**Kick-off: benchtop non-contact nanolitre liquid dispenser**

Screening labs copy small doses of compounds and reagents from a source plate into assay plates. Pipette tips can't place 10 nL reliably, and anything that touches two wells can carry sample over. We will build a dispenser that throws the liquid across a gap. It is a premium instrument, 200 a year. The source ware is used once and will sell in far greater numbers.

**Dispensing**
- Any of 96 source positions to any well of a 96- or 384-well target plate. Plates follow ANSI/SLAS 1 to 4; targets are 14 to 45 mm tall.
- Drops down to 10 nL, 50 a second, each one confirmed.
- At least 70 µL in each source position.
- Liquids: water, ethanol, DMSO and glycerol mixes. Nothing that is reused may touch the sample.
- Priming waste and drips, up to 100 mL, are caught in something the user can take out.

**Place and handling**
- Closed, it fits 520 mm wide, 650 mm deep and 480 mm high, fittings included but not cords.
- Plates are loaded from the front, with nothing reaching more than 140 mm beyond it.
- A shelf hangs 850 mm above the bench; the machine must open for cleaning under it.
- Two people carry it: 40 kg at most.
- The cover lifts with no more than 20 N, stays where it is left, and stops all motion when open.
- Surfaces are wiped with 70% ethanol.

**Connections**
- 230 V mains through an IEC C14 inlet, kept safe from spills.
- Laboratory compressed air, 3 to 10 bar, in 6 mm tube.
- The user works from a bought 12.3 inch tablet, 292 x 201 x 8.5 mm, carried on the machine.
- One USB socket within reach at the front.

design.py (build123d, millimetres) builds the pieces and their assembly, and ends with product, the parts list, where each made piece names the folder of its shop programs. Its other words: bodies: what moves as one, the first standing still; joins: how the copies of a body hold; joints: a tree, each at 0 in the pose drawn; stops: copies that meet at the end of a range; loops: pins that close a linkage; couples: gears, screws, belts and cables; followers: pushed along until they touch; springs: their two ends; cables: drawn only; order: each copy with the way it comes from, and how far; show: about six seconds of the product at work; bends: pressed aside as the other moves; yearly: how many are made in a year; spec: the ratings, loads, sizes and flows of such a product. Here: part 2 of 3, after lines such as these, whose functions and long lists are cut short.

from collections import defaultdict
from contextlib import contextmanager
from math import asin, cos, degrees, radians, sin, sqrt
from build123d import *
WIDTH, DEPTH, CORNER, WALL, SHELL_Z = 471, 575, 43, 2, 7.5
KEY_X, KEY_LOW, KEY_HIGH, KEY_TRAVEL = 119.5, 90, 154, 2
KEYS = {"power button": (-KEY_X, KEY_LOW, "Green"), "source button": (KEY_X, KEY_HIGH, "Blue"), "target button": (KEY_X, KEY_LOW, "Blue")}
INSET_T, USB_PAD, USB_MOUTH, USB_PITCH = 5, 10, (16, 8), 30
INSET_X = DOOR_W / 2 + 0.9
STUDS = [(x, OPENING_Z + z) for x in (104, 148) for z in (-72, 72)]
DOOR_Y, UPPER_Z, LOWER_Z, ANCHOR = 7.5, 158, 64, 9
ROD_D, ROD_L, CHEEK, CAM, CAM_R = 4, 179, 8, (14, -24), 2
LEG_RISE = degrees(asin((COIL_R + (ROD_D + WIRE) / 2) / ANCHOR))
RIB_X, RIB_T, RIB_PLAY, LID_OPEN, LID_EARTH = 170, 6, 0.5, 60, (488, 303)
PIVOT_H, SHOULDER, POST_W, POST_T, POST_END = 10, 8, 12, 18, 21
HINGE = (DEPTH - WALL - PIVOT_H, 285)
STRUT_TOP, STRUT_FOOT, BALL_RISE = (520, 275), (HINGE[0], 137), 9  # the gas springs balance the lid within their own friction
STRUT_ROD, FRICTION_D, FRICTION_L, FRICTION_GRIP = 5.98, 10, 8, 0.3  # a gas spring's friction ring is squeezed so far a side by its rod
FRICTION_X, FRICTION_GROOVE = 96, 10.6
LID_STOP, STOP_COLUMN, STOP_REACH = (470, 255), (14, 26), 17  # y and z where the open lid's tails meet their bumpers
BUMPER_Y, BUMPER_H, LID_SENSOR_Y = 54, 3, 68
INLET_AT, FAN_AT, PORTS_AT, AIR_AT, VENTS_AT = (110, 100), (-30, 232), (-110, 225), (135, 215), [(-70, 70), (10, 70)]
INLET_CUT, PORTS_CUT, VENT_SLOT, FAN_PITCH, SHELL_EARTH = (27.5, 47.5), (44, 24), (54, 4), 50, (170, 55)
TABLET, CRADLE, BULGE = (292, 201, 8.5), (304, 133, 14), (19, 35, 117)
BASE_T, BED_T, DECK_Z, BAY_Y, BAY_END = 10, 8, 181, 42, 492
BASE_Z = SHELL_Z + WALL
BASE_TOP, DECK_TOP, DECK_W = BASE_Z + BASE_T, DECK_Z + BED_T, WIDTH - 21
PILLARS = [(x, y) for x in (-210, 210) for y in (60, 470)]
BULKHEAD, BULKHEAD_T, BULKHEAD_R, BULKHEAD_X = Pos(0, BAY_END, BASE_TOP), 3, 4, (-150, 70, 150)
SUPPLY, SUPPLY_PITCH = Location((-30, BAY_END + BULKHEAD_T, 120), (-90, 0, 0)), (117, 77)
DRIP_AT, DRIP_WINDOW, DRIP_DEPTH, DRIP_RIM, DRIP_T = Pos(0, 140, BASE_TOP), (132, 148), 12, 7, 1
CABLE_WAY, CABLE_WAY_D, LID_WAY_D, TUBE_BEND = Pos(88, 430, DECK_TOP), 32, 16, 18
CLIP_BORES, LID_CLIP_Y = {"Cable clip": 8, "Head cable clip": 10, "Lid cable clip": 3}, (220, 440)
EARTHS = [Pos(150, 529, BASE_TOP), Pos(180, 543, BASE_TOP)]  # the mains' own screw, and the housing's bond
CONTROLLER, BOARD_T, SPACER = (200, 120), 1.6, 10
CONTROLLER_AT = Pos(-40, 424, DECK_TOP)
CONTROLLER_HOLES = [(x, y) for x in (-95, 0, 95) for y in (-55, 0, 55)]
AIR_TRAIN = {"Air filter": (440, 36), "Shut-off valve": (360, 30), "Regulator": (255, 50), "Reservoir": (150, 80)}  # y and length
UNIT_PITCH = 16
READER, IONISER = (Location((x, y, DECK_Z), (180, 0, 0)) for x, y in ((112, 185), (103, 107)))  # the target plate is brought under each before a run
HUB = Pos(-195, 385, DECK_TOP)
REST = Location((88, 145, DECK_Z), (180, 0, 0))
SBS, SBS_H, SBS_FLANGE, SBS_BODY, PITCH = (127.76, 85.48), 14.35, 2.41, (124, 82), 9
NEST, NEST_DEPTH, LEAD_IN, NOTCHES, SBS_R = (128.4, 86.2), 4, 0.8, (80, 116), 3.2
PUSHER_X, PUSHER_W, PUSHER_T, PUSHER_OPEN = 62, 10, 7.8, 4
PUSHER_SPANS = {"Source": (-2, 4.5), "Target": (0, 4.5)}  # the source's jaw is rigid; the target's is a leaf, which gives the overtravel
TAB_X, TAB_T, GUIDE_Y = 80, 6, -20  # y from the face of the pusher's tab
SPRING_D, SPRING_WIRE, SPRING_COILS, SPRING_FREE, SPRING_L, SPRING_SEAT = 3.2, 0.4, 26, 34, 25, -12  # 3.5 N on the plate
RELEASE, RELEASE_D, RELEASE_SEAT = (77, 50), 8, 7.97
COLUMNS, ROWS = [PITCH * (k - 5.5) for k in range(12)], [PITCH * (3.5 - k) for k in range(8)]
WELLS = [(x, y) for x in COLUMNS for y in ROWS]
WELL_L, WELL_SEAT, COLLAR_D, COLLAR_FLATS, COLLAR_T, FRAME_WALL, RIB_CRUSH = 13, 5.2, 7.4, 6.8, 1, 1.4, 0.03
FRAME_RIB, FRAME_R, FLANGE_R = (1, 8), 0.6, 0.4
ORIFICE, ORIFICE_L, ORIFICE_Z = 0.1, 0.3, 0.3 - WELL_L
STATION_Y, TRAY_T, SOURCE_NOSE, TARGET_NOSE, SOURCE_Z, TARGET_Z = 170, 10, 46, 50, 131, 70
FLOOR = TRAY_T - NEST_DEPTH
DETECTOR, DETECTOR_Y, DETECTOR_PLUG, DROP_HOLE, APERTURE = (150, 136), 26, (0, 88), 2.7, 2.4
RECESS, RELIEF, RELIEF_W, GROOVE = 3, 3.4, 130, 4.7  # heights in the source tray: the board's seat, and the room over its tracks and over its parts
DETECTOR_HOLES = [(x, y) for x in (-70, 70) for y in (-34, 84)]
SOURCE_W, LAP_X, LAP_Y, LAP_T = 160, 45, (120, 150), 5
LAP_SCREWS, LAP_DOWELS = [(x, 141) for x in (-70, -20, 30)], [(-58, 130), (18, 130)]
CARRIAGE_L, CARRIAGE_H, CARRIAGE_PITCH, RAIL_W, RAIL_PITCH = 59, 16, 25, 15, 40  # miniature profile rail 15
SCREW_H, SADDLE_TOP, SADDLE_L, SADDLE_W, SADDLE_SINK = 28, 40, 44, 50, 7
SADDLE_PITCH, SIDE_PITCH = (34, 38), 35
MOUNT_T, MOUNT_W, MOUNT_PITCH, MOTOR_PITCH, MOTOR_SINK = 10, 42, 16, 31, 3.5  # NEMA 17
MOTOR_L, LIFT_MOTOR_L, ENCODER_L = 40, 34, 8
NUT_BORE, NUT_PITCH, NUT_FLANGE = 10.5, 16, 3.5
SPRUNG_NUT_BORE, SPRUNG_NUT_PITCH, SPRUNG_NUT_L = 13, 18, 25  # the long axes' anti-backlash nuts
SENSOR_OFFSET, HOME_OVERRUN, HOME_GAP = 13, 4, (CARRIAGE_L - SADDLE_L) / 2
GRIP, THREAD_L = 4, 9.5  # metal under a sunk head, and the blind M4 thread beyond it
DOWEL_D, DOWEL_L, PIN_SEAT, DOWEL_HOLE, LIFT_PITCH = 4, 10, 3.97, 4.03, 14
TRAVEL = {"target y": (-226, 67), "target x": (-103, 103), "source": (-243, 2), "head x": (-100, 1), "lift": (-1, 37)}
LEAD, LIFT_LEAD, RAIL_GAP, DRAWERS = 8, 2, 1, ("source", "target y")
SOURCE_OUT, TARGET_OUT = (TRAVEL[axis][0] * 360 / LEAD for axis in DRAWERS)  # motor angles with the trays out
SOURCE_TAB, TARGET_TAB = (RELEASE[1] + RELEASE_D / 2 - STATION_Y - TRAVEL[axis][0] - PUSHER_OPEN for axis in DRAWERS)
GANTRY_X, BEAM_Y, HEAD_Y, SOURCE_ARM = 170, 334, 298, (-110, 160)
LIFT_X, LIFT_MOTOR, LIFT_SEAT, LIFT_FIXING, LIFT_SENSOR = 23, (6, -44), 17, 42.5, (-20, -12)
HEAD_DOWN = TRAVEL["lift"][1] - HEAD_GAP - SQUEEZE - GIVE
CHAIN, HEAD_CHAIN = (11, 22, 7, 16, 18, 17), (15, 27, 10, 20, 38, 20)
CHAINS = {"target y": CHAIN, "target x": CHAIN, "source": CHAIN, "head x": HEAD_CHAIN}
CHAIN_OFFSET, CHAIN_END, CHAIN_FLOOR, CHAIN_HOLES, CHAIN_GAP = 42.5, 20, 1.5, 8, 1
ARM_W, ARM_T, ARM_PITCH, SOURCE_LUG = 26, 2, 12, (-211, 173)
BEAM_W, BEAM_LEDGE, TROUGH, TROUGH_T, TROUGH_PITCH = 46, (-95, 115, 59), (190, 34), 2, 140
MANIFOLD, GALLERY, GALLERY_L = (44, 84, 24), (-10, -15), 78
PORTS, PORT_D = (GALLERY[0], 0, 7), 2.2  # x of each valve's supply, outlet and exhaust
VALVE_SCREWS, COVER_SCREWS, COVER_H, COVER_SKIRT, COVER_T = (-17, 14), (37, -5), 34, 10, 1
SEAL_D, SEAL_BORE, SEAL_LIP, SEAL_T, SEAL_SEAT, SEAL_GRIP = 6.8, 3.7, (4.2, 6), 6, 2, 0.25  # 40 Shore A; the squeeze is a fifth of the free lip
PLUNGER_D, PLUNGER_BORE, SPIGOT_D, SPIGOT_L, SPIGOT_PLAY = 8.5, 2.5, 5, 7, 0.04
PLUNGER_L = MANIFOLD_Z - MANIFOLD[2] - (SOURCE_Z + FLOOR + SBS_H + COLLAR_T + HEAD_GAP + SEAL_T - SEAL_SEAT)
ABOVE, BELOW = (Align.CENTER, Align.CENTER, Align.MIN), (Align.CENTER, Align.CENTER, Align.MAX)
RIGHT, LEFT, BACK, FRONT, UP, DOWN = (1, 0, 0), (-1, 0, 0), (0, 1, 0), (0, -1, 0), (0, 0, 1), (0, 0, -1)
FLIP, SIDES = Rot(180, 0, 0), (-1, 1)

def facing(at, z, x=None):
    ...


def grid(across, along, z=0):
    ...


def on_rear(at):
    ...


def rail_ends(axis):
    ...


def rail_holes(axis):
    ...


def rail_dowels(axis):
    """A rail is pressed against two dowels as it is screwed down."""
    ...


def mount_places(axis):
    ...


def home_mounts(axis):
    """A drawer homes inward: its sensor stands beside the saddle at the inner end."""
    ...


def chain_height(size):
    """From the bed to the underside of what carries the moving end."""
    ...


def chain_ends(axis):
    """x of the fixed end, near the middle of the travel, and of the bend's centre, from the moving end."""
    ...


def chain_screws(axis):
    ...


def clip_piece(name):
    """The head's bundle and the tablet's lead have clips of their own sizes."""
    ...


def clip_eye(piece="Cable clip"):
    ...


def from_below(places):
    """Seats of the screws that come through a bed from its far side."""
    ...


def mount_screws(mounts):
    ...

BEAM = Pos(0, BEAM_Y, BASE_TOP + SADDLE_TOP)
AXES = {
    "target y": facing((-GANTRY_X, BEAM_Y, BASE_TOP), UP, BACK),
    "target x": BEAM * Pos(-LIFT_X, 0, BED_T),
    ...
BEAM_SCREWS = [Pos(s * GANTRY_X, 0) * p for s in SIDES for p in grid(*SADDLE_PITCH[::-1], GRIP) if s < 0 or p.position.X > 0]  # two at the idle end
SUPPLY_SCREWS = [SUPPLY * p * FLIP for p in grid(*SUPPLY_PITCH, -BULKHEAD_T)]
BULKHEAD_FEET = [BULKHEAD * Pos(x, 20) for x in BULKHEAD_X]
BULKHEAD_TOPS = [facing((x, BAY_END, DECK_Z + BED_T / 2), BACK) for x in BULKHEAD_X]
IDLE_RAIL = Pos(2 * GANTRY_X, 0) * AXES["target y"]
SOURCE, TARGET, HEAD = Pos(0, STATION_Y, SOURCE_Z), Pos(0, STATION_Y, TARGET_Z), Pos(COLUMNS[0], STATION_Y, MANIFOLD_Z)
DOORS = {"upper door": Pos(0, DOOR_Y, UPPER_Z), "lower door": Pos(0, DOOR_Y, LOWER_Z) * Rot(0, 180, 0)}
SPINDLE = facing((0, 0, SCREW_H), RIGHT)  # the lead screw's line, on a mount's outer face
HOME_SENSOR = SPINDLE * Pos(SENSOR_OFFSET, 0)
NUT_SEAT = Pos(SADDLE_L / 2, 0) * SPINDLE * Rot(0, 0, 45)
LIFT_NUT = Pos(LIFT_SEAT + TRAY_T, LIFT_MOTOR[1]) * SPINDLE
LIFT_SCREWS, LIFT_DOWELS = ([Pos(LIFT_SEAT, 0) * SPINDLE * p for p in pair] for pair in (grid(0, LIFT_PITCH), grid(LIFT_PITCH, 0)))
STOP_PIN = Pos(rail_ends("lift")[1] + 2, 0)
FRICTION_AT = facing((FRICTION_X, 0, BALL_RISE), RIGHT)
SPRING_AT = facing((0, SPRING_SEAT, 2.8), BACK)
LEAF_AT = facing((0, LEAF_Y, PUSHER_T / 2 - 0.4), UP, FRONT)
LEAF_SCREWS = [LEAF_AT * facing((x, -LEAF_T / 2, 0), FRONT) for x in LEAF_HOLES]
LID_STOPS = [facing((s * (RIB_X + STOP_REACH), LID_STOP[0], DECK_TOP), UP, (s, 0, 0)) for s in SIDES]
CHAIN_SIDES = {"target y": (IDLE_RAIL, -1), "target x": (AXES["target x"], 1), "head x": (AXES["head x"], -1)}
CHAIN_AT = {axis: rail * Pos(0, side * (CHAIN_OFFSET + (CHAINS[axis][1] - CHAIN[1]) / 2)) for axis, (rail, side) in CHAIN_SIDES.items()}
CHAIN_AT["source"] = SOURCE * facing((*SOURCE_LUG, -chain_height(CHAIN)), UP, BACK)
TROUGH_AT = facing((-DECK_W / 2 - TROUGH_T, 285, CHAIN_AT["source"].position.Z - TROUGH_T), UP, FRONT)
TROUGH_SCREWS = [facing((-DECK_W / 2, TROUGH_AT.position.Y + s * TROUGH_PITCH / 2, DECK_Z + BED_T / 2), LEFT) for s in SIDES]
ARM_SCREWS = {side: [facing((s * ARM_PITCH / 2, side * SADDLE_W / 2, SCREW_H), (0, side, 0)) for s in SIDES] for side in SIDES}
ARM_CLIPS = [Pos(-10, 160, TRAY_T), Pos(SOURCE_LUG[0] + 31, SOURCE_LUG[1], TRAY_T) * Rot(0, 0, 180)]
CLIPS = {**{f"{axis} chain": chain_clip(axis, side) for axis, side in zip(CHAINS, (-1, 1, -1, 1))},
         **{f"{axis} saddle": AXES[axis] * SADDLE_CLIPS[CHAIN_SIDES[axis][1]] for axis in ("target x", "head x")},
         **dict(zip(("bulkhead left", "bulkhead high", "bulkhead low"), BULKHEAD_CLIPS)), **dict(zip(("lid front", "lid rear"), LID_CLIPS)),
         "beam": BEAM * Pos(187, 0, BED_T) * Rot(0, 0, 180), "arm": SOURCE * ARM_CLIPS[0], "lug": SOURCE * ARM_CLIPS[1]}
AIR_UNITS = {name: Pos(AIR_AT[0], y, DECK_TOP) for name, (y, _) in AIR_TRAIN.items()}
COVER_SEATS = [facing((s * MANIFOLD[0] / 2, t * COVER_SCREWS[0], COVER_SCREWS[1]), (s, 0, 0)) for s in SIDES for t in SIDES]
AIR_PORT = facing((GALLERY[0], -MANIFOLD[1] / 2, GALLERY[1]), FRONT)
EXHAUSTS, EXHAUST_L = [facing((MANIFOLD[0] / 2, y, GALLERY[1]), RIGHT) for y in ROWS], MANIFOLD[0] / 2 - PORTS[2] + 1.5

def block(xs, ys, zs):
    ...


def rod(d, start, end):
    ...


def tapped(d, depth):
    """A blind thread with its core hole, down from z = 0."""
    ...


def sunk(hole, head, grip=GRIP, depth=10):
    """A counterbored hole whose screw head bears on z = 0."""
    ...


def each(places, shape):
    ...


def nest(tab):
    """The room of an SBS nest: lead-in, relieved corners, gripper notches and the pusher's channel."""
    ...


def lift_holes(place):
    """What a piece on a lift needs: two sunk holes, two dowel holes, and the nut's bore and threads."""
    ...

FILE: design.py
def make_source_tray():
    """Its floor covers the detection board but for an aperture under each well; it laps onto the source arm, and can be exchanged."""
    half, front = SOURCE_W / 2, DETECTOR_Y - DETECTOR[1] / 2 - 1
    with BuildPart() as tray:
        with BuildSketch() as outline:
            Polygon((-half, -SOURCE_NOSE), (half, -SOURCE_NOSE), (half, 84), (72, 100), (72, LAP_Y[1]), (-half, LAP_Y[1]), align=None)
            fillet(outline.vertices().group_by(Axis.Y)[0], 1)
            fillet(outline.vertices().filter_by_position(Axis.Y, 0, DEPTH), 7)
            with Locations(DETECTOR_PLUG):
                RectangleRounded(28, 10, 3, mode=Mode.SUBTRACT)
        extrude(amount=TRAY_T)
        for corner, size, height in (((-DETECTOR[0] / 2 - 1, front), (SOURCE_W + 10, DETECTOR[1] + 3), RECESS),  # runs out to the edge that lies on the rest
                                     ((-RELIEF_W / 2, front), (RELIEF_W, DETECTOR[1] + 3), RELIEF), ((-55, 42), (110, 53), GROOVE),
                                     ((LAP_X - SOURCE_W, LAP_Y[0]), (SOURCE_W, 50), LAP_T)):
            with BuildSketch(), Locations(corner):
                RectangleRounded(*size, 2.5, align=Align.MIN)
            extrude(amount=height, mode=Mode.SUBTRACT)
        with BuildSketch(), GridLocations(0, PITCH, 1, len(ROWS)):  # a dark groove for each row of light barriers
            SlotOverall(113, 4.6)
        extrude(amount=GROOVE, mode=Mode.SUBTRACT)
        add(nest(SOURCE_TAB), mode=Mode.SUBTRACT)
        for places, d in ((WELLS, APERTURE), (DETECTOR_HOLES, 3), (LAP_SCREWS, 4.5), (LAP_DOWELS, DOWEL_HOLE)):
            with Locations(places):
                Hole(d / 2)
    return tray.part


def make_source_arm():
    """Its lug reaches over the drag chain and carries the moving end."""
    (x, y), right, front = SOURCE_ARM, LAP_X - 0.5, LAP_Y[0] + 0.5
    left, near, back = SOURCE_LUG[0] - CHAIN[1] / 2, SOURCE_LUG[1] - CHAIN_END / 2, SOURCE_LUG[1] + CHAIN_END / 2
    with BuildPart() as arm:
        with BuildSketch() as outline:
            Polygon((x, front), (right, front), (right, y), (x + 60, back), (left, back), (left, near), (x - 25, near), (x - 25, y - 25), align=None)
            fillet(outline.vertices(), 6.5)
        extrude(amount=TRAY_T)
        with BuildSketch(Plane.XY.offset(LAP_T)), Locations((0, LAP_Y[1] + 0.5)):
            RectangleRounded(SOURCE_W + 1, 50, 6.5, align=(Align.CENTER, Align.MAX))
        extrude(amount=TRAY_T, mode=Mode.SUBTRACT)
        add(each(from_below(Pos(x, y, TRAY_T) * p for p in grid(*SADDLE_PITCH[::-1])), sunk(4.5, 8)), mode=Mode.SUBTRACT)
        for places, d in ((LAP_SCREWS + ARM_CLIPS, 4), (LAP_DOWELS, PIN_SEAT), ([Pos(*SOURCE_LUG) * p for p in grid(CHAIN_HOLES, 0)], 3)):
            with Locations(places):
                Hole(d / 2)
    return arm.part


def make_tray_rest():
    """Hangs from the deck; its lip bears the source tray's free edge against the head's push."""
    drop = DECK_Z - SOURCE_Z
    lip = drop - RECESS + 0.1
    with BuildPart() as rest:
        Box(14, 30, drop, align=ABOVE)
        with BuildSketch(Plane.YZ.offset(-7)):  # ramps pick up the returning tray
            Polygon((-15, drop), (-15, lip + 1.6), (-9, lip), (9, lip), (15, lip + 1.6), (15, drop), align=None)
        extrude(amount=5, dir=LEFT)
        add(each(grid(0, UNIT_PITCH), FLIP * tapped(4, THREAD_L)), mode=Mode.SUBTRACT)
    return rest.part


def plate_body(inset=0):
    """The outside of an SBS plate, or with inset the room under it; corner A1 is cut."""
    with BuildPart() as body:
        with BuildSketch():
            RectangleRounded(SBS[0] - 2 * inset, SBS[1] - 2 * inset, SBS_R - inset)
        extrude(amount=SBS_FLANGE - inset, taper=1)
        with BuildSketch() as top:
            Rectangle(SBS_BODY[0] - 2 * inset, SBS_BODY[1] - 2 * inset)
            chamfer(top.vertices().group_by(Axis.X)[0].sort_by(Axis.Y)[-1], 5 - inset / 2)
            fillet(top.vertices(), 2.6 - inset)
        extrude(amount=SBS_H - inset, taper=1)
        fillet(body.faces().filter_by(Plane.XY).sort_by(Axis.Z)[1].edges(), FLANGE_R)
        if not inset:
            fillet(body.edges().group_by(Axis.Z)[-1], FRAME_R + FRAME_WALL)
    return body.part


def frame_room():
    """What the mould's core forms: the skirt's room, rounded cells between the spine and the columns' ribs, and the wells' seats."""
    ceiling = Plane(facing((0, 0, SBS_H - FRAME_WALL), DOWN))
    tips = ceiling.offset(FRAME_RIB[1])
    with BuildPart() as room:
        add(plate_body(FRAME_WALL))
        skirt = split(bisect_by=tips, mode=Mode.PRIVATE)
        split(bisect_by=tips, keep=Keep.BOTTOM)
        for size, count in (((FRAME_RIB[0], SBS[1]), len(COLUMNS) - 1), ((SBS[0], FRAME_RIB[0]), 1)):
            with BuildSketch(ceiling), GridLocations(PITCH, 0, count, 1):
                Rectangle(*size)
            extrude(amount=FRAME_RIB[1], taper=0.75, mode=Mode.SUBTRACT)
        fillet(room.edges().filter_by_position(Axis.Z, tips.origin.Z + 1, SBS_H), FRAME_R)
        add([skirt, *each([Pos(*p) for p in WELLS], rod(WELL_SEAT, SBS_H - FRAME_WALL, SBS_H))])
    return room.part


def make_source_frame():
    with BuildPart() as frame:
        add(plate_body())
        add(frame_room(), mode=Mode.SUBTRACT)
    return frame.part


def well_room():
    """The liquid's room and the orifice, which one core pin forms; z = 0 is the collar's underside."""
    floor = ORIFICE_Z + ORIFICE_L
    with BuildPart() as room:
        with BuildSketch(Plane.XZ):
            with BuildLine():
                Polyline((1.5, 2.4 - WELL_L), (1.7, 0), (2, COLLAR_T), (0, COLLAR_T), (0, ORIFICE_Z), (ORIFICE / 2, ORIFICE_Z), (ORIFICE / 2, floor - 0.1), (0.4, floor))
                RadiusArc((0.4, floor), (1.5, 2.4 - WELL_L), -2.2)
            make_face()
        revolve()
    return room.part


def make_source_well():
    with BuildPart() as well:
        with BuildSketch(Plane.XZ):  # a rim guards the orifice; tweezers get under the collar's edge and onto its flats
            Polygon((0, ORIFICE_Z), (1, ORIFICE_Z), (1.3, -WELL_L), (1.8, -WELL_L), (2.2, 1.5 - WELL_L), (2.4, 0), (3.1, 0), (COLLAR_D / 2, COLLAR_T / 2), (COLLAR_D / 2, COLLAR_T), (0, COLLAR_T), align=None)
        revolve()
        Box(PITCH, COLLAR_FLATS, 3 * WELL_L, mode=Mode.INTERSECT)
        for turn in range(45, 360, 90):  # crush ribs that grip in the frame
            with BuildSketch(Plane.XZ.rotated((0, 0, turn))):
                Polygon((2, 0), (2, -7), (2.35, -7), (WELL_SEAT / 2 + RIB_CRUSH, -FRAME_WALL), (WELL_SEAT / 2 + RIB_CRUSH, 0), align=None)
            extrude(amount=0.3, both=True)
        add(well_room(), mode=Mode.SUBTRACT)
    return well.part


def make_target_plate():
    with BuildPart() as plate:
        add(plate_body())
        add(block((-60, 60), (-39, 39), (0, 1.5)), mode=Mode.SUBTRACT)
        add(each([Pos(*p) for p in WELLS], rod(6.8, 3.5, SBS_H)), mode=Mode.SUBTRACT)
    return plate.part


# Head and boards
def make_manifold():
    lift = HEAD.inverse() * AXES["head z"] * Pos(HEAD_DOWN, 0)
    with BuildPart() as part:
        Box(*MANIFOLD, align=BELOW)
        with BuildSketch() as tail:
            w, y, end = MANIFOLD[0] / 2, MANIFOLD[1] / 2, lift.position.Y - CARRIAGE_H - 0.3
            Polygon((-w, 0), (w, 0), (w, y + 4), (35, y + 15), (35, end), (-35, end), (-35, y + 15), (-w, y + 4), align=None)
            fillet(tail.vertices().filter_by_position(Axis.Y, y, y + 16), 7)
        extrude(amount=-TRAY_T)
        add([AIR_PORT * (rod(9.73, -7, 0) + rod(8.8, -GALLERY_L, 0)), *lift_holes(lift)], mode=Mode.SUBTRACT)  # G1/8 and gallery
        rows = [Pos(0, y) for y in ROWS]
        for x, depth in zip(PORTS, (12, MANIFOLD[2], -GALLERY[1] - 1)):
            add(each(rows, Pos(x, 0, -0.8) * sunk(PORT_D, 4.6, depth)), mode=Mode.SUBTRACT)
        add(each(EXHAUSTS, FLIP * (rod(2.5, 0, EXHAUST_L) + Pos(0, 0, EXHAUST_L) * Solid.make_cone(1.25, 0, 0.75))), mode=Mode.SUBTRACT)  # a valve at rest vents its well to the open air
        add(each(rows, Pos(0, 0, -MANIFOLD[2]) * (rod(SPIGOT_D, 0, SPIGOT_L + 0.5) + rod(SPIGOT_D - 0.2, 0, SPIGOT_L + 1.5))), mode=Mode.SUBTRACT)
        add(each([Pos(x, y) for x in VALVE_SCREWS for y in ROWS], tapped(2, 5)) + each(COVER_SEATS, tapped(3, 6)), mode=Mode.SUBTRACT)
    return part.part


def make_plunger():
    with BuildPart() as plunger:
        add([rod(PLUNGER_D, -PLUNGER_L, 0), rod(SPIGOT_D - SPIGOT_PLAY, 0, SPIGOT_L)])
        chamfer(plunger.edges().sort_by(Axis.Z)[-1], 0.4)
        Hole(PLUNGER_BORE / 2)
        with Locations((0, 0, -PLUNGER_L)):
            Hole(SEAL_D / 2, SEAL_SEAT)
    return plunger.part


def make_seal_ring():
    with BuildPart() as ring:
        with BuildSketch(Plane.XZ) as section:
            back = SEAL_D / 2 + SEAL_GRIP
            Polygon((SEAL_BORE / 2, 0), *[(d / 2, -SEAL_T) for d in SEAL_LIP], (back, -SEAL_SEAT), (back, 0), align=None)
            fillet(section.vertices().group_by(Axis.Y)[0], 0.3)
        revolve()
    return ring.part


def cover_pattern():
    """Triangular vents in each side of the head cover, along the row and up from the manifold."""
    with BuildSketch() as vents:
        for row in range(3):
            for k in range(-6, 7):
                way = 1 if (k + row) % 2 else -1
                with Locations((5.5 * k, 7 + 7.5 * row - 0.9 * way)):
                    RegularPolygon(3.6, 3, rotation=90 * way)
    return vents.sketch


def make_head_cover():
    with BuildPart() as cover:
        with BuildSketch(Plane.XZ):
            RectangleRounded(MANIFOLD[0] + 2 * COVER_T, 2 * COVER_H, 2 * COVER_T)
            RectangleRounded(MANIFOLD[0], 2 * (COVER_H - COVER_T), COVER_T, mode=Mode.SUBTRACT)
        extrude(amount=MANIFOLD[1] / 2, both=True)
        split(bisect_by=Plane.XY.offset(-COVER_SKIRT))
        extrude(Plane.YZ * cover_pattern(), MANIFOLD[0], both=True, mode=Mode.SUBTRACT)
        with Locations(COVER_SEATS):
            Hole(1.9, 2 * COVER_T)
    return cover.part


def make_detection_board():
    with BuildPart() as board:
        with BuildSketch():
            with Locations((0, DETECTOR_Y)):
                RectangleRounded(*DETECTOR, 3)
            with Locations(WELLS):
                Circle(DROP_HOLE / 2, mode=Mode.SUBTRACT)
            with Locations(DETECTOR_HOLES):
                Circle(1.6, mode=Mode.SUBTRACT)
        extrude(amount=BOARD_T)
    return board.part


def make_controller_board():
    with BuildPart() as board:
        with BuildSketch():
            RectangleRounded(*CONTROLLER, 3)
            with Locations(CONTROLLER_HOLES):
                Circle(1.6, mode=Mode.SUBTRACT)
        extrude(amount=BOARD_T)
    return board.part


# Bought parts
def unit(adds, cuts=()):
    with BuildPart() as part:
        add(list(adds))
        if cuts:
            add(list(cuts), mode=Mode.SUBTRACT)
    return part.part


def hexagon(flats, start, end):
    with BuildPart() as part:
        with BuildSketch(Plane.XY.offset(start)):
            RegularPolygon(flats / 2, 6, major_radius=False)
        extrude(amount=end - start)
    return part.part


def slab(size, radius, start, end):
    with BuildPart() as part:
        with BuildSketch(Plane.XY.offset(start)):
            RectangleRounded(*size, radius)
        extrude(amount=end - start)
    return part.part


def make_screw(d, length, head, height):
    with BuildPart() as screw:
        add([rod(d, -length, 0), rod(head, 0, height)])
        fillet(screw.edges().sort_by(Axis.Z)[-1], 0.1 * d if height >= d else 0.7 * height)
        add(hexagon(0.7 * d, height / 2, height), mode=Mode.SUBTRACT)
    return screw.part


def make_nut(d, flats, height):
    return unit([hexagon(flats, 0, height)], [rod(d, 0, height)])


def rail_bar(start, end, play=0):
    w, waist = RAIL_W / 2 + play, 6.3 + play
    half = [(w, 0), (w, 4.5), (waist, 5.8), (waist, 6.8), (w, 8), (w, 10 + play)]
    with BuildPart() as bar:
        with BuildSketch(Plane.YZ.offset(start)):
            Polygon(*half, *[(-y, z) for y, z in half[::-1]], align=None)
        extrude(amount=end - start)
    return bar.part


def make_rail(axis):
    start, end = rail_ends(axis)
    return unit([rail_bar(start + RAIL_GAP, end - RAIL_GAP)], each(rail_holes(axis), Pos(0, 0, 5.5) * sunk(3.5, 6, 6)))


def make_carriage():
    ends = (-CARRIAGE_L / 2, CARRIAGE_L / 2)
    return unit([block((-21.7, 21.7), (-16, 16), (4, CARRIAGE_H)), block(ends, (-15.5, 15.5), (4, 15.4))],
                [rail_bar(*ends, 0.03), *each(grid(CARRIAGE_PITCH, CARRIAGE_PITCH, CARRIAGE_H), rod(3, -4, 0))])


def make_motor(length):
    return unit([slab((42.3, 42.3), 5, -length, 0), rod(22, 0, 2), block((-8, 8), (18, 22), (2 - length, 9 - length))],
                [rod(8.1, -20, 2), *each(grid(MOTOR_PITCH, MOTOR_PITCH), rod(3, -4.5, 0))])


def make_axis_motor():
    back = -MOTOR_L - ENCODER_L
    return unit([make_motor(MOTOR_L), rod(36, back, -MOTOR_L), block((-6, 6), (15, 20), (back + 1, -MOTOR_L - 1))])


def screw_length(axis):
    return rail_ends(axis)[1] - rail_ends(axis)[0] + 2 * MOUNT_T


def make_lead_screw(axis):
    return unit([rod(8, -20, screw_length(axis) - MOUNT_T - 1), rod(5.97, 0, screw_length(axis))])


def lead_nut(pitch, *behind):
    return unit([rod(pitch + 6, 0, NUT_FLANGE), rod(10.2, -11.5, 0), *behind], [rod(8, -SPRUNG_NUT_L, 4), *each(grid(0, pitch) + grid(pitch, 0), rod(3.5, 0, 4))])


def make_sprung_nut():
    return lead_nut(SPRUNG_NUT_PITCH, rod(12.2, -20, -1), rod(12.5, -SPRUNG_NUT_L, -20))


def make_drag_chain(axis):
    (high, wide, inner_high, inner_wide, radius, pitch), (fixed, bend) = CHAINS[axis], chain_ends(axis)
    middle = high / 2 + radius
    runs = ((fixed, -1), (0, 1))
    links = [Location((bend - pitch * k, 0, middle), (0, 90 - 90 * s, 0)) for x, s in runs for k in range(int((bend - x - CHAIN_END) // pitch) + 1)]
    count = round(3 * radius / pitch)
    links += [Location((bend, 0, middle), (0, 180 * k / count, 0)) for k in range(1, count)]
    with BuildPart() as chain:
        for h, w, mode in ((high, wide, Mode.ADD), (inner_high, inner_wide, Mode.SUBTRACT)):
            with BuildSketch(Plane.XZ):
                with Locations((bend, middle)):
                    Circle(radius + h / 2)
                    Circle(radius - h / 2, mode=Mode.SUBTRACT)
                    Rectangle(2 * middle, 2 * middle, align=(Align.MIN, Align.CENTER), mode=Mode.INTERSECT)
                for x, s in runs:
                    with Locations((bend, middle + s * radius)):
                        Rectangle(bend - x + CHAIN_END / 2, h, align=(Align.MAX, Align.CENTER))
            extrude(amount=w / 2, both=True, mode=mode)
        across = (-inner_wide / 2, inner_wide / 2)
        add(each(links, block((-pitch / 4, pitch / 4), across, (radius - high / 2 - 1, middle))), mode=Mode.SUBTRACT)  # windows between the cross bars
        add(block((fixed - CHAIN_END / 2, fixed + CHAIN_END / 2), across, (CHAIN_FLOOR, high)), mode=Mode.SUBTRACT)
        add(each([Pos(x, 0, middle + s * radius) * p for x, s in runs for p in grid(0, CHAIN_HOLES)], rod(3.4, -high / 2, high / 2)), mode=Mode.SUBTRACT)
    return chain.part


def make_cable_clip(piece):
    eye, bore = facing(clip_eye(piece), BACK), CLIP_BORES[piece]
    return unit([block((-5, eye.position.X), (-5, 5), (0, 2.4)), eye * rod(bore + 2.4, -5, 5)], [rod(4.3, 0, 3), eye * rod(bore, -5, 5)])


def make_valve():
    x0, x1 = VALVE_SCREWS
    return unit([block((x0 - 3, x1 + 3), (-4.2, 4.2), (0, 6)), block((x0 + 3.5, x1 - 3.5), (-4.2, 4.2), (0, 24))],
                [Pos(x, 0) * rod(2.4, 0, 6) for x in VALVE_SCREWS] + [Pos(x, 0) * rod(2, 0, 5) for x in PORTS])


def make_air_unit(name, top):
    half, port = AIR_TRAIN[name][1] / 2, facing((0, 0, AIR_AT[1] - DECK_TOP), BACK)
    return unit([slab((36, 2 * half), 3, 0, 40), top, port * rod(12, -half - 8, half + 8)],
                [port * rod(6, -half - 8, half + 8), *each(grid(0, UNIT_PITCH), rod(4, 0, 10))])


def make_push_fitting():
    return unit([rod(9.73, -5.5, 0), hexagon(13, 0, 5), rod(12, 0, 16)], [rod(4, -6, 16), rod(6, 2, 16)])


def make_air_inlet():
    return unit([rod(14, -22, 0), hexagon(17, 0, 4), rod(12, 0, 8)], [rod(6, -22, 8)])


def snap_frame(cut, depth):
    """A flanged body with two barbs, for a cut-out in the rear wall."""
    with BuildPart() as part:
        add([slab((cut[0] + 4, cut[1] + 4), 2, 0, 3), slab((cut[0] - 0.4, cut[1] - 0.4), 2, -depth, 0)])
        with BuildSketch(Plane.XZ):
            x, z = cut[0] / 2, -WALL - 0.2
            Polygon((x + 0.6, z), (-x - 0.6, z), (0.5 - x, z - 7), (x - 0.5, z - 7), align=None)
        extrude(amount=4, both=True)
    return part.part


def make_mains_inlet():
    pins = [Pos(-7, -15.5), Pos(7, -15.5), Pos(0, -11.5)]  # IEC 60320 C14
    body = unit([snap_frame(INLET_CUT, 30), block((-9, 9), (8, 20), (0, 6)), block((-12, 12), (-3, 4), (0, 4))], [block((-12.3, 12.3), (-21.8, -5.2), (-13.5, 3))])
    return unit([body, *each(pins, block((-1, 1), (-2, 2), (-14, 1)))])


def make_rear_ports():
    return unit([snap_frame(PORTS_CUT, 28)], [block((4, 16), (-5, 5), (-12, 3)), *[block((-17, -4.5), (y - 2.6, y + 2.6), (-7, 3)) for y in (-4.5, 4.5)]])


def make_usb_socket():
    body = unit([slab((USB_MOUTH[0] - 0.4, USB_MOUTH[1] - 0.4), 1.5, 0.5 - USB_PAD, 0), slab((USB_PITCH + 8, 11), 3, 0, 2), slab((20, 11), 2, 0, 14)],
                [block((-6.25, 6.25), (-2.56, 2.56), (-USB_PAD, -1)), *each(grid(USB_PITCH, 0), rod(3.4, 0, 2))])  # USB-A
    return unit([body, block((-5.5, 5.5), (-1.9, -0.1), (1.5 - USB_PAD, 0))])


def make_fan():
    """Comes with a finger guard on its inner side"""
    slots = [Pos(x, 6 * k - 18) * slab((25, 4), 1, 25, 27) for x in (-13.5, 13.5) for k in range(7)]
    frame = unit([slab((60, 60), 4, 0, 27)], [rod(57, 0, 25), *each(grid(FAN_PITCH, FAN_PITCH), rod(4.3, 0, 27)), *slots])
    return unit([frame, rod(26, 1, 24), *[Pos(0, 0, 12) * Rot(0, 0, turn) * Rot(40, 0, 0) * block((10, 29), (-6, 6), (-0.5, 0.5)) for turn in range(0, 360, 72)]])


def make_fan_filter():
    return unit([slab((62, 62), 4, 0, 2), rod(58, 0, 6)], [*each(grid(FAN_PITCH, FAN_PITCH), rod(5, 0, 2)), *[Pos(0, 7 * k - 17.5) * slab((52, 4), 1, 0, 6) for k in range(6)]])


def make_button_body():
    with BuildPart() as body:
        add([rod(28, 0, 2), rod(25, -16, 0), rod(22, -30, 0), *each(grid(8, 8), block((-0.3, 0.3), (-1.4, 1.4), (-36, -30)))])
        chamfer(body.edges().sort_by(Axis.Z)[-1], 1.6, 3)
        add([rod(21, 0, 2), rod(15.6, -1 - KEY_TRAVEL, 2)], mode=Mode.SUBTRACT)
    return body.part


def make_tablet():
    with BuildPart() as tablet:
        add(slab(TABLET[:2], 9, -TABLET[2], 0))
        chamfer(tablet.faces().sort_by(Axis.Z)[-1].edges(), 0.4)
        add(make_display(), mode=Mode.SUBTRACT)
    return tablet.part


def make_display():
    return unit([block((-130, 130), (-87, 83), (-1, 0))])


def make_ball_stud():
    return unit([rod(6, -10, 0), hexagon(8, 0, 3), rod(4.3, 0, BALL_RISE), Pos(0, 0, BALL_RISE) * Solid.make_sphere(4)])


def strut_half(*bars):
    """A ball socket over z = 0, with round bars along x."""
    line = facing((0, 0, BALL_RISE), RIGHT)
    return unit([rod(13, BALL_RISE - 2.4, BALL_RISE + 5.6), *[line * rod(*bar) for bar in bars]], [Pos(0, 0, BALL_RISE) * Solid.make_sphere(4.1), line * rod(6.1, 22, 106)])


def make_strut_tube():
    return unit([strut_half((8, 5.2, 16), (15, 16, 106))], [FRICTION_AT * rod(FRICTION_D, -FRICTION_GROOVE / 2, FRICTION_GROOVE / 2)])


def make_strut_rod():
    return strut_half((8, -16, -5.2), (STRUT_ROD, -101, -16))


def make_friction_ring():
    """Polyurethane, 90 Shore A; it comes in the gas spring's tube and drags on the oiled rod"""
    return unit([FRICTION_AT * rod(FRICTION_D, -FRICTION_L / 2, FRICTION_L / 2)], [FRICTION_AT * rod(STRUT_ROD - 2 * FRICTION_GRIP, -FRICTION_L, FRICTION_L)])


def make_shoulder_screw(d, thread, head, height):
    return unit([rod(d - 1, -thread, 0), rod(d - 0.02, 0, SHOULDER), rod(head, SHOULDER, SHOULDER + height)], [hexagon(d / 2, SHOULDER + height / 2, SHOULDER + height)])


def make_grommet(d, panel):
    barb = Pos(0, 0, -panel - 4.1) * Solid.make_cone(d / 2 - 0.5, d / 2 + 0.45, 4)
    return unit([rod(d + 3, 0, 1.5), rod(d - 0.1, -panel - 1, 0), barb], [rod(d - 2.5, -panel - 5, 2), block((-d, d), (-1, 1), (-panel - 5, -1))])


def make_foot():
    return unit([Solid.make_cone(15, 13, BASE_Z)], [Pos(0, 0, GRIP) * sunk(4.5, 10)])


# Where each copy goes, what it moves with, and the order of assembly; the axes' screws take thread lock
PLACES, BODIES, JOINS, ORDER = defaultdict(list), defaultdict(list, frame=[]), [], []
JOINTS, STOPS, COUPLES, LOOPS, FOLLOWERS, SPRINGS = [], [], [], [], [], []
LID_FRICTION = [[f"Friction ring-{k}", f"Gas spring rod-{k}"] for k in (1, 2)]


def way(place, local=UP):
    return (place * Pos(*local)).position - place.position


def fit(piece, places, body="frame", come=UP, travel=25, join=None, with_last=False, **words):
    """One step: copies of a piece come in along their own direction come."""
    places = [places] if isinstance(places, Location) else list(places)
    names = [f"{piece}-{len(PLACES[piece]) + k + 1}" for k in range(len(places))]
    PLACES[piece] += places
    BODIES[body] += names
    JOINS.extend([name, *join] for name in names if join)
    if with_last:
        ORDER[-1]["put"] += names
    else:
        ORDER.append({"put": names[:], **words} | ({} if "path" in words else {"from": way(places[0], come), "travel": travel}))
    return names[0]


@contextmanager
def group(name, come=None, travel=None, **words):
    start = len(ORDER)
    yield
    ORDER[start:] = [{"group": name, "steps": ORDER[start:]}, {"put": ["@" + name]} | (words or {"from": come, "travel": travel})]


def joint(name, kind, on, at, axis, span, **words):
    JOINTS.append({"name": name, "type": kind, "on": on, "moves": name, "at": at, "axis": axis, "range": span, **words})


def fit_guide(axis, place, on, body, shift=0):
    name = axis.capitalize()
    fit(f"{name} rail", place, on)
    carriage = fit(f"{name} carriage", place * Pos(shift, 0), body, with_last=True)
    for hole in rail_holes(axis):
        gap = hole.position.X - shift
        push = gap + 34 if hole.position.X + 34 < TRAVEL[axis][1] else gap - 34  # the carriage uncovers the hole
        aside = {"aside": {carriage: way(place, (push, 0, 0))}} if abs(gap) < 33 else {}
        fit("Screw M3x12", place * hole * Pos(0, 0, 5.5), on, **aside)
    return carriage


def fit_sensor(face, reach, on):
    fit("Sensor", face * Pos(0, 0, reach), on, DOWN, reach + 2)
    fit("Sensor nut", face * FLIP, on, travel=16)


def fit_home(axis, on):
    holder = AXES[axis] * mount_places(axis)[0]
    for beside in home_mounts(axis):
        holder = AXES[axis] * beside
        fit("End mount", holder, on)
        fit("Screw M4x12", mount_screws([holder]), on)
    fit_sensor(holder * HOME_SENSOR, MOUNT_T + HOME_GAP - 0.5, on)


def fit_clips(*names, body="frame"):
    fit(clip_piece(names[0]), [CLIPS[name] for name in names], body)
    fit("Screw M4x8", [CLIPS[name] * Pos(0, 0, 2.4) for name in names], body)


def fit_chain(axis, on):
    fit(f"{axis.capitalize()} drag chain", CHAIN_AT[axis], on)
    fit("Screw M3x6", [p * Pos(0, 0, CHAIN_FLOOR) for p in chain_screws(axis)], on)
    fit_clips(f"{axis} chain", body=on)


def fit_chain_arm(piece, axis):
    rail, side = CHAIN_SIDES[axis]
    fit(piece, rail * facing((0, side * SADDLE_W / 2, chain_height(CHAINS[axis]) + ARM_T), DOWN, (-side, 0, 0)), axis, DOWN)
    fit("Screw M4x8", [rail * p * Pos(0, 0, ARM_T) for p in ARM_SCREWS[side]], axis)

def fit_drive(axis, mount_at, on, span, lead, names, **words):
    """The motor with its lead screw, and the two joints that it drives."""
    motor, screw, nut = names
    spindle, turning = mount_at * SPINDLE, f"{axis} motor"
    length = screw_length(axis if axis in TRAVEL else "lift") + 5
    with group(f"{axis} drive", way(spindle, DOWN), length):
        holder = fit("Motor mount", mount_at, on)
        fit(motor, spindle, on, DOWN, length)
        screw = fit(screw, spindle, turning, with_last=True)
        fit("Screw M3x10", [spindle * p for p in grid(MOTOR_PITCH, MOTOR_PITCH, MOUNT_T - MOTOR_SINK)], on)
    fit("Screw M4x12", mount_screws([mount_at]), on)
    joint(axis, "slide", on, AXES[axis].position, way(AXES[axis], RIGHT), span, **words)
    joint(turning, "hinge", on, spindle.position, way(AXES[axis], LEFT), [end * 360 / lead for end in span])
    COUPLES.append({"follows": axis, "drive": turning, "ratio": lead / 360, "between": [nut, screw], "starts": lead // 2})
    return holder


def fit_axis(axis, on, bed, saddle):
    """Each mount is tightened with the saddle run up to it, which lines the screw up with the rail."""
    place = AXES[axis]
    fit("Dowel", [place * p for p in rail_dowels(axis)], on, join=(bed, "press"))
    carriage = fit_guide(axis, place, on, axis)
    with group(f"{axis} saddle", way(place), 30):
        fit(saddle, place, axis)
        nut = fit("Lead nut", place * NUT_SEAT, axis)
        fit("Screw M3x10", [place * NUT_SEAT * p for p in grid(0, SPRUNG_NUT_PITCH, NUT_FLANGE)], axis)
    fit("Screw M3x20", [place * p for p in grid(CARRIAGE_PITCH, CARRIAGE_PITCH, SADDLE_TOP - SADDLE_SINK)], axis, travel=30)
    far, near = (place * m for m in mount_places(axis))
    holder = fit("End mount", far, on)
    fit("Screw M4x12", mount_screws([far]), on)
    fit("Bush", far * SPINDLE, on, DOWN, 12, join=(holder, "press"))
    mounts = holder, fit_drive(axis, near, on, TRAVEL[axis], LEAD, ("Axis motor", f"{axis.capitalize()} lead screw", nut))
    STOPS.extend({"joint": axis, "at": end, "between": [carriage, m]} for end, m in zip(TRAVEL[axis], mounts))


@contextmanager
def lift(axis, on, shift, load, come):
    """A lift is screwed to its cross saddle, and takes the load that is built inside this block."""
    place = AXES[axis]
    moved, mount_at, span = place * Pos(shift, 0), place * Pos(*LIFT_MOTOR), [end - shift for end in TRAVEL["lift"]]
    with group(f"{axis} lift", come, 120):
        upright = fit("Upright", place, on)
        pin = fit("Stop pin", place * STOP_PIN * Pos(0, 0, -BED_T), on, join=(upright, "press"))
        fit_sensor(place * Pos(*LIFT_SENSOR, -BED_T), BED_T + 3.3, on)
        shelf = fit_drive(axis, mount_at, on, span, LIFT_LEAD, ("Lift motor", "Lift lead screw", upright.replace("Upright", "Lift nut")))
    fit("Screw M4x12", [place * Pos(LIFT_FIXING, 0) * p for p in grid(0, SIDE_PITCH, GRIP - BED_T)], on)
    carriage = fit_guide("lift", place, on, axis, shift)
    with group(f"{axis} block", way(place), 25):
        seat = fit("Lift block", moved, axis)
        fit("Dowel", [moved * p * Pos(0, 0, -DOWEL_L / 2) for p in LIFT_DOWELS], axis, join=(seat, "press"))
    fit("Screw M3x20", [moved * p for p in grid(CARRIAGE_PITCH, CARRIAGE_PITCH, SADDLE_TOP - SADDLE_SINK)], axis, travel=30)
    with group(f"{axis} load", way(place, RIGHT), 70):
        yield
    fit("Screw M4x12", [moved * p * Pos(0, 0, GRIP) for p in LIFT_SCREWS], axis)
    fit("Lift nut", moved * LIFT_NUT, axis, travel=60)
    fit("Screw M3x10", [moved * LIFT_NUT * p for p in grid(NUT_PITCH, 0, NUT_FLANGE)], axis)
    STOPS.extend([{"joint": axis, "at": span[0], "between": [load, shelf]}, {"joint": axis, "at": span[1], "between": [carriage, pin]}])


def fit_pusher(name, tray, tab, on, *closes_on):
    place, moving = tray * Pos(PUSHER_X, tab, FLOOR), f"{name.lower()} pusher"
    with group(moving, UP, 25):  # pressed back against its spring as it goes in
        slider = fit(f"{name} pusher", place, moving)
        spring = fit("Pusher spring", place * SPRING_AT, on)
        if name == "Target":
            fit("Jaw leaf", place * LEAF_AT, moving, FRONT)
            fit("Screw M2x5", [place * p for p in LEAF_SCREWS], moving)
    guide = fit("Guide screw", place * Pos(0, GUIDE_Y), on)
    joint(moving, "slide", on, place.position, BACK, PUSHER_SPANS[name])
    STOPS.extend({"joint": moving, "at": end, "between": [slider, guide]} for end in PUSHER_SPANS[name])
    FOLLOWERS.append({"joint": moving, "between": [slider, f"{name} release pin-1", *closes_on], "toward": -1})
    SPRINGS.append({"copy": spring, "from": [moving, (place * SPRING_AT).position], "to": [on, (place * SPRING_AT * Pos(0, 0, SPRING_L)).position]})


def plate_joint(name, tray, on, after):
    """With its tray out and the pusher open, a plate only lies in the nest; a hand lifts it, and let go it drops back."""
    joint(name, "slide", on, tray.position, UP, [0, 20], comes_out=True, holds_by="hand", after=after)


def fit_earth(place, fastener, body="frame"):
    for piece, z in (("Toothed washer", 0), ("Earth terminal", 0.5), (fastener, 1.3)):
        fit(piece, place * Pos(0, 0, z), body)


def fit_front():
    fit("Shell", Pos())
    fit("Floor frame", Pos(), come=DOWN, join=("Shell-1", "weld"))  # TIG stitches from below
    studs = [facing((s * x, WALL, z), BACK) for s in SIDES for x, z in STUDS]
    fit("Weld stud", studs, join=("Shell-1", "weld"))
    with group("doors", BACK, 40):
        fit("Left inset", Pos())
        for name, place in DOORS.items():
            right = way(place, RIGHT)
            fit("Door rod", place, come=right)
            anchor = fit("Door rod", place * Pos(0, ANCHOR), come=right)
            fit("Door washer", facing(place.position - (INSET_X - 0.2, 0, 0), RIGHT), travel=ROD_L)
            with group(name, RIGHT, ROD_L):
                flap = fit(name.capitalize(), place, name)
                fit("Door spring", place * facing((0, 0, 0), LEFT, DOWN) * Rot(0, 0, -LEG_RISE), come=FRONT)
            fit("Door washer", facing(place.position + (INSET_X - 0.2, 0, 0), LEFT), come=DOWN)
            joint(name, "hinge", "frame", place.position, way(place, LEFT), [0, 90])
            STOPS.extend([{"joint": name, "at": 0, "between": [flap, "Shell-1"]}, {"joint": name, "at": 90, "between": [flap, anchor]}])
        fit("Right inset", Pos(), come=RIGHT)
    fit("Nut M4", [p * Pos(0, 0, INSET_T - WALL) for p in studs])
    socket = facing((-KEY_X, USB_PAD, KEY_HIGH), BACK)
    fit("USB socket", socket)
    fit("Screw M3x6", [socket * p for p in grid(USB_PITCH, 0, 2)])
    for name, (x, z, colour) in KEYS.items():
        place = facing((x, 0, z), FRONT)
        body = fit("Button body", place, travel=40)
        fit(f"{colour} LED ring", place, join=(body, "glue"), with_last=True)  # comes fixed in the bought button
        cap = fit("Button cap", place, name, with_last=True)
        fit("Button nut", place * Pos(0, 0, -INSET_T) * FLIP, travel=35)
        joint(name, "slide", "frame", place.position, BACK, [0, KEY_TRAVEL])
        STOPS.append({"joint": name, "at": KEY_TRAVEL, "between": [cap, body]})


def fit_stage():
    fit("Base", Pos())
    fit("Target release pin", Pos(*RELEASE, BASE_Z), join=("Base-1", "press"))
    fit("Drip tray", DRIP_AT, join=("Base-1", "rests"))
    fit_axis("target y", "frame", "Base-1", "Saddle")
    fit_guide("target y", IDLE_RAIL, "frame", "target y")
    fit("Saddle", IDLE_RAIL, "target y")
    fit("Screw M3x20", [IDLE_RAIL * p for p in grid(CARRIAGE_PITCH, CARRIAGE_PITCH, SADDLE_TOP - SADDLE_SINK)], "target y", travel=30)
    with group("cross axis", UP, 60):
        fit("Cross beam", BEAM, "target y")
        fit_axis("target x", "target y", "Cross beam-1", "Cross saddle")
        with lift("target z", "target x", 0, "Target tray-1", FRONT):
            fit("Target tray", TARGET, "target z")
            fit_pusher("Target", TARGET, TARGET_TAB, "target z")
        fit_clips("beam", body="target y")
        fit_clips("target x saddle", body="target x")
        fit_chain("target x", "target y")
        fit_chain_arm("Chain arm", "target x")
    fit("Target plate", TARGET * Pos(0, 0, FLOOR), "target plate")
    plate_joint("target plate", TARGET, "target z", {"target y motor": TARGET_OUT})
    fit("Screw M4x12", [BEAM * p for p in BEAM_SCREWS], "target y", travel=80)
    fit_chain("target y", "frame")
    fit_chain_arm("Chain arm", "target y")
    fit_home("target y", "frame")
    fit_home("target x", "target y")
    fit("Pillar", [Pos(*p, BASE_TOP) for p in PILLARS])
    fit("Screw M6x16", from_below(Pos(*p, BASE_TOP) for p in PILLARS))


def fit_head():
    fit("Manifold", HEAD, "head z")
    for y in ROWS:
        seat = HEAD * Pos(0, y, -MANIFOLD[2])
        plunger = fit("Plunger", seat, "head z", DOWN, join=("Manifold-1", "glue"))  # retaining compound, which also seals
        fit("Seal ring", seat * Pos(0, 0, SEAL_SEAT - PLUNGER_L), "head z", DOWN, join=(plunger, "press"))
    fit("O-ring", [HEAD * Pos(x, y, -0.4) for x in PORTS for y in ROWS], "head z")
    fit("Fast valve", [HEAD * Pos(0, y) for y in ROWS], "head z")
    fit("Screw M2x10", [HEAD * Pos(x, y, 6) for x in VALVE_SCREWS for y in ROWS], "head z")
    fit("Push fitting", HEAD * AIR_PORT, "head z")
    fit("Head cover", HEAD, "head z", travel=45)
    for seat in COVER_SEATS:
        fit("Screw M3x6", HEAD * seat * Pos(0, 0, COVER_T), "head z")


def fit_deck():
    fit("Deck", Pos())
    fit("Source release pin", Pos(*RELEASE, SOURCE_Z + TRAY_T + 1), come=DOWN, join=("Deck-1", "press"))
    fit("Deck grommet", CABLE_WAY, join=("Deck-1", "snap"))
    fit_axis("source", "frame", "Deck-1", "Saddle")
    fit_axis("head x", "frame", "Deck-1", "Cross saddle")
    fit_home("source", "frame")
    fit_home("head x", "frame")
    with lift("head z", "head x", HEAD_DOWN, "Manifold-1", UP):
        fit_head()
    fit_clips("head x saddle", body="head x")
    fit_chain("head x", "frame")
    fit_chain_arm("Head chain arm", "head x")
    with group("source tray", DOWN, 30):
        arm = fit("Source arm", SOURCE, "source")
        fit("Dowel", [SOURCE * Pos(*p) for p in LAP_DOWELS], "source", join=(arm, "press"))
        fit_clips("arm", "lug", body="source")
        fit("Source tray", SOURCE, "source")
        fit("Screw M4x10", [SOURCE * Pos(*p, TRAY_T) for p in LAP_SCREWS], "source")  # in service they are reached through the head's window
        fit_pusher("Source", SOURCE, SOURCE_TAB, "source", "Source frame-1")
        fit("Detection board", SOURCE * Pos(0, 0, RECESS - BOARD_T), "source", DOWN)
        fit("Screw M3x6", [SOURCE * Pos(*p, RECESS - BOARD_T) * FLIP for p in DETECTOR_HOLES], "source")
        frame = fit("Source frame", SOURCE * Pos(0, 0, FLOOR), "source plate")
        fit("Source well", [SOURCE * Pos(*p, FLOOR + SBS_H) for p in WELLS], "source plate", join=(frame, "press"))
    plate_joint("source plate", SOURCE, "source", {"source motor": SOURCE_OUT})
    fit("Screw M4x12", [AXES["source"] * p for p in grid(*SADDLE_PITCH, SADDLE_TOP + GRIP)], "source")
    with group("source chain", LEFT, 40):
        fit("Chain trough", TROUGH_AT)
        fit_chain("source", "frame")
    fit("Screw M4x8", [p * Pos(0, 0, TROUGH_T) for p in TROUGH_SCREWS])
    for place in LID_STOPS:
        stop = fit("Lid stop", place)
        fit("Screw M4x12", from_below(place * p for p in grid(0, UNIT_PITCH)))
        fit("Bumper", place * Pos(-STOP_REACH, 0, LID_STOP[1] + BUMPER_H - DECK_TOP), come=DOWN, join=(stop, "glue"))
    for piece, place in {"Tray rest": REST, "Barcode reader": READER, "Ioniser": IONISER, "USB hub": HUB, **AIR_UNITS}.items():
        fit(piece, place)
        fit("Screw M4x12", from_below(place * p for p in grid(0, UNIT_PITCH)))
    fit("Bumper", [Pos(s * RIB_X, BUMPER_Y, DECK_TOP) * FLIP for s in SIDES], come=DOWN, join=("Deck-1", "glue"))  # self-adhesive
    fit("Lid sensor", Pos(RIB_X, LID_SENSOR_Y, DECK_TOP + 0.5), come=DOWN)  # 2.5 under the rib, which can't reach it
    fit("Lid sensor nut", Pos(RIB_X, LID_SENSOR_Y, DECK_Z) * FLIP, travel=30)
    fit("Standoff", [CONTROLLER_AT * Pos(*p) for p in CONTROLLER_HOLES])
    fit("Controller board", CONTROLLER_AT * Pos(0, 0, SPACER))
    fit("Screw M3x6", [CONTROLLER_AT * Pos(*p, SPACER + BOARD_T) for p in CONTROLLER_HOLES])


def fit_bulkhead():
    with group("bulkhead", BACK, 110):
        fit("Bulkhead", BULKHEAD)
        fit("Power supply", SUPPLY)
        fit("Screw M3x6", SUPPLY_SCREWS)
        fit_clips("bulkhead left", "bulkhead high", "bulkhead low")
    for places in (BULKHEAD_TOPS, BULKHEAD_FEET):
        fit("Screw M4x8", [p * Pos(0, 0, BULKHEAD_T) for p in places])
    for place in EARTHS:
        fit_earth(place, "Screw M4x8")


def fit_rear():
    fit("Mains inlet", on_rear(INLET_AT), travel=35, join=("Shell-1", "snap"))
    fit("Rear ports", on_rear(PORTS_AT), travel=35, join=("Shell-1", "snap"))
    fit("Air inlet", on_rear(AIR_AT))
    fit("Air inlet nut", on_rear(AIR_AT) * Pos(0, 0, -WALL) * FLIP)
    fit("Fan", on_rear(FAN_AT) * Pos(0, 0, -WALL) * FLIP, path=[(0, -40, 0), (0, 0, 270)])
    fit("Fan filter", on_rear(FAN_AT))  # the fan blows in over the controller; the air leaves past the supply
    fit("Fan screw", [on_rear(FAN_AT) * p for p in grid(FAN_PITCH, FAN_PITCH, 2)])
    fit("Screw M4x8", on_rear(SHELL_EARTH))
    fit_earth(on_rear(SHELL_EARTH) * Pos(0, 0, -WALL) * Rot(0, 180, 0), "Nut M4")


def fit_lid_pivots(s, side, post):
    along, middle = Vector(0, *STRUT_TOP) - Vector(0, *STRUT_FOOT), s * (RIB_X + RIB_T / 2 + BALL_RISE)
    top, foot = (facing((s * (RIB_X + RIB_T / 2), *pivot), (s, 0, 0), tuple(-along)) for pivot in (STRUT_TOP, STRUT_FOOT))
    fit("Hinge post", post, come=DOWN, travel=40)
    fit("Shoulder screw", facing((s * (RIB_X - RIB_T / 2 - RIB_PLAY), *HINGE), (s, 0, 0)))
    fit("Ball stud", top, "lid")
    tube = fit("Gas spring tube", top, f"{side} strut tube", with_last=True)
    for piece, place, body in (("Ball stud", foot, "frame"), ("Friction ring", top, f"{side} strut tube"), ("Gas spring rod", foot, f"{side} strut")):
        fit(piece, place, body, with_last=True)
    joint(f"{side} strut", "hinge", "frame", (middle, *STRUT_FOOT), LEFT, [0, 8])
    joint(f"{side} strut tube", "slide", f"{side} strut", (middle, *STRUT_TOP), along.normalized(), [0, 40])  # what the shut lid uses of the 60 stroke
    LOOPS.append({"between": [f"{side} strut tube", "lid"], "at": (middle, *STRUT_TOP), "axis": RIGHT})
    SPRINGS.append({"copy": tube, "from": ["frame", (middle, *STRUT_FOOT)], "to": ["lid", (middle, *STRUT_TOP)]})
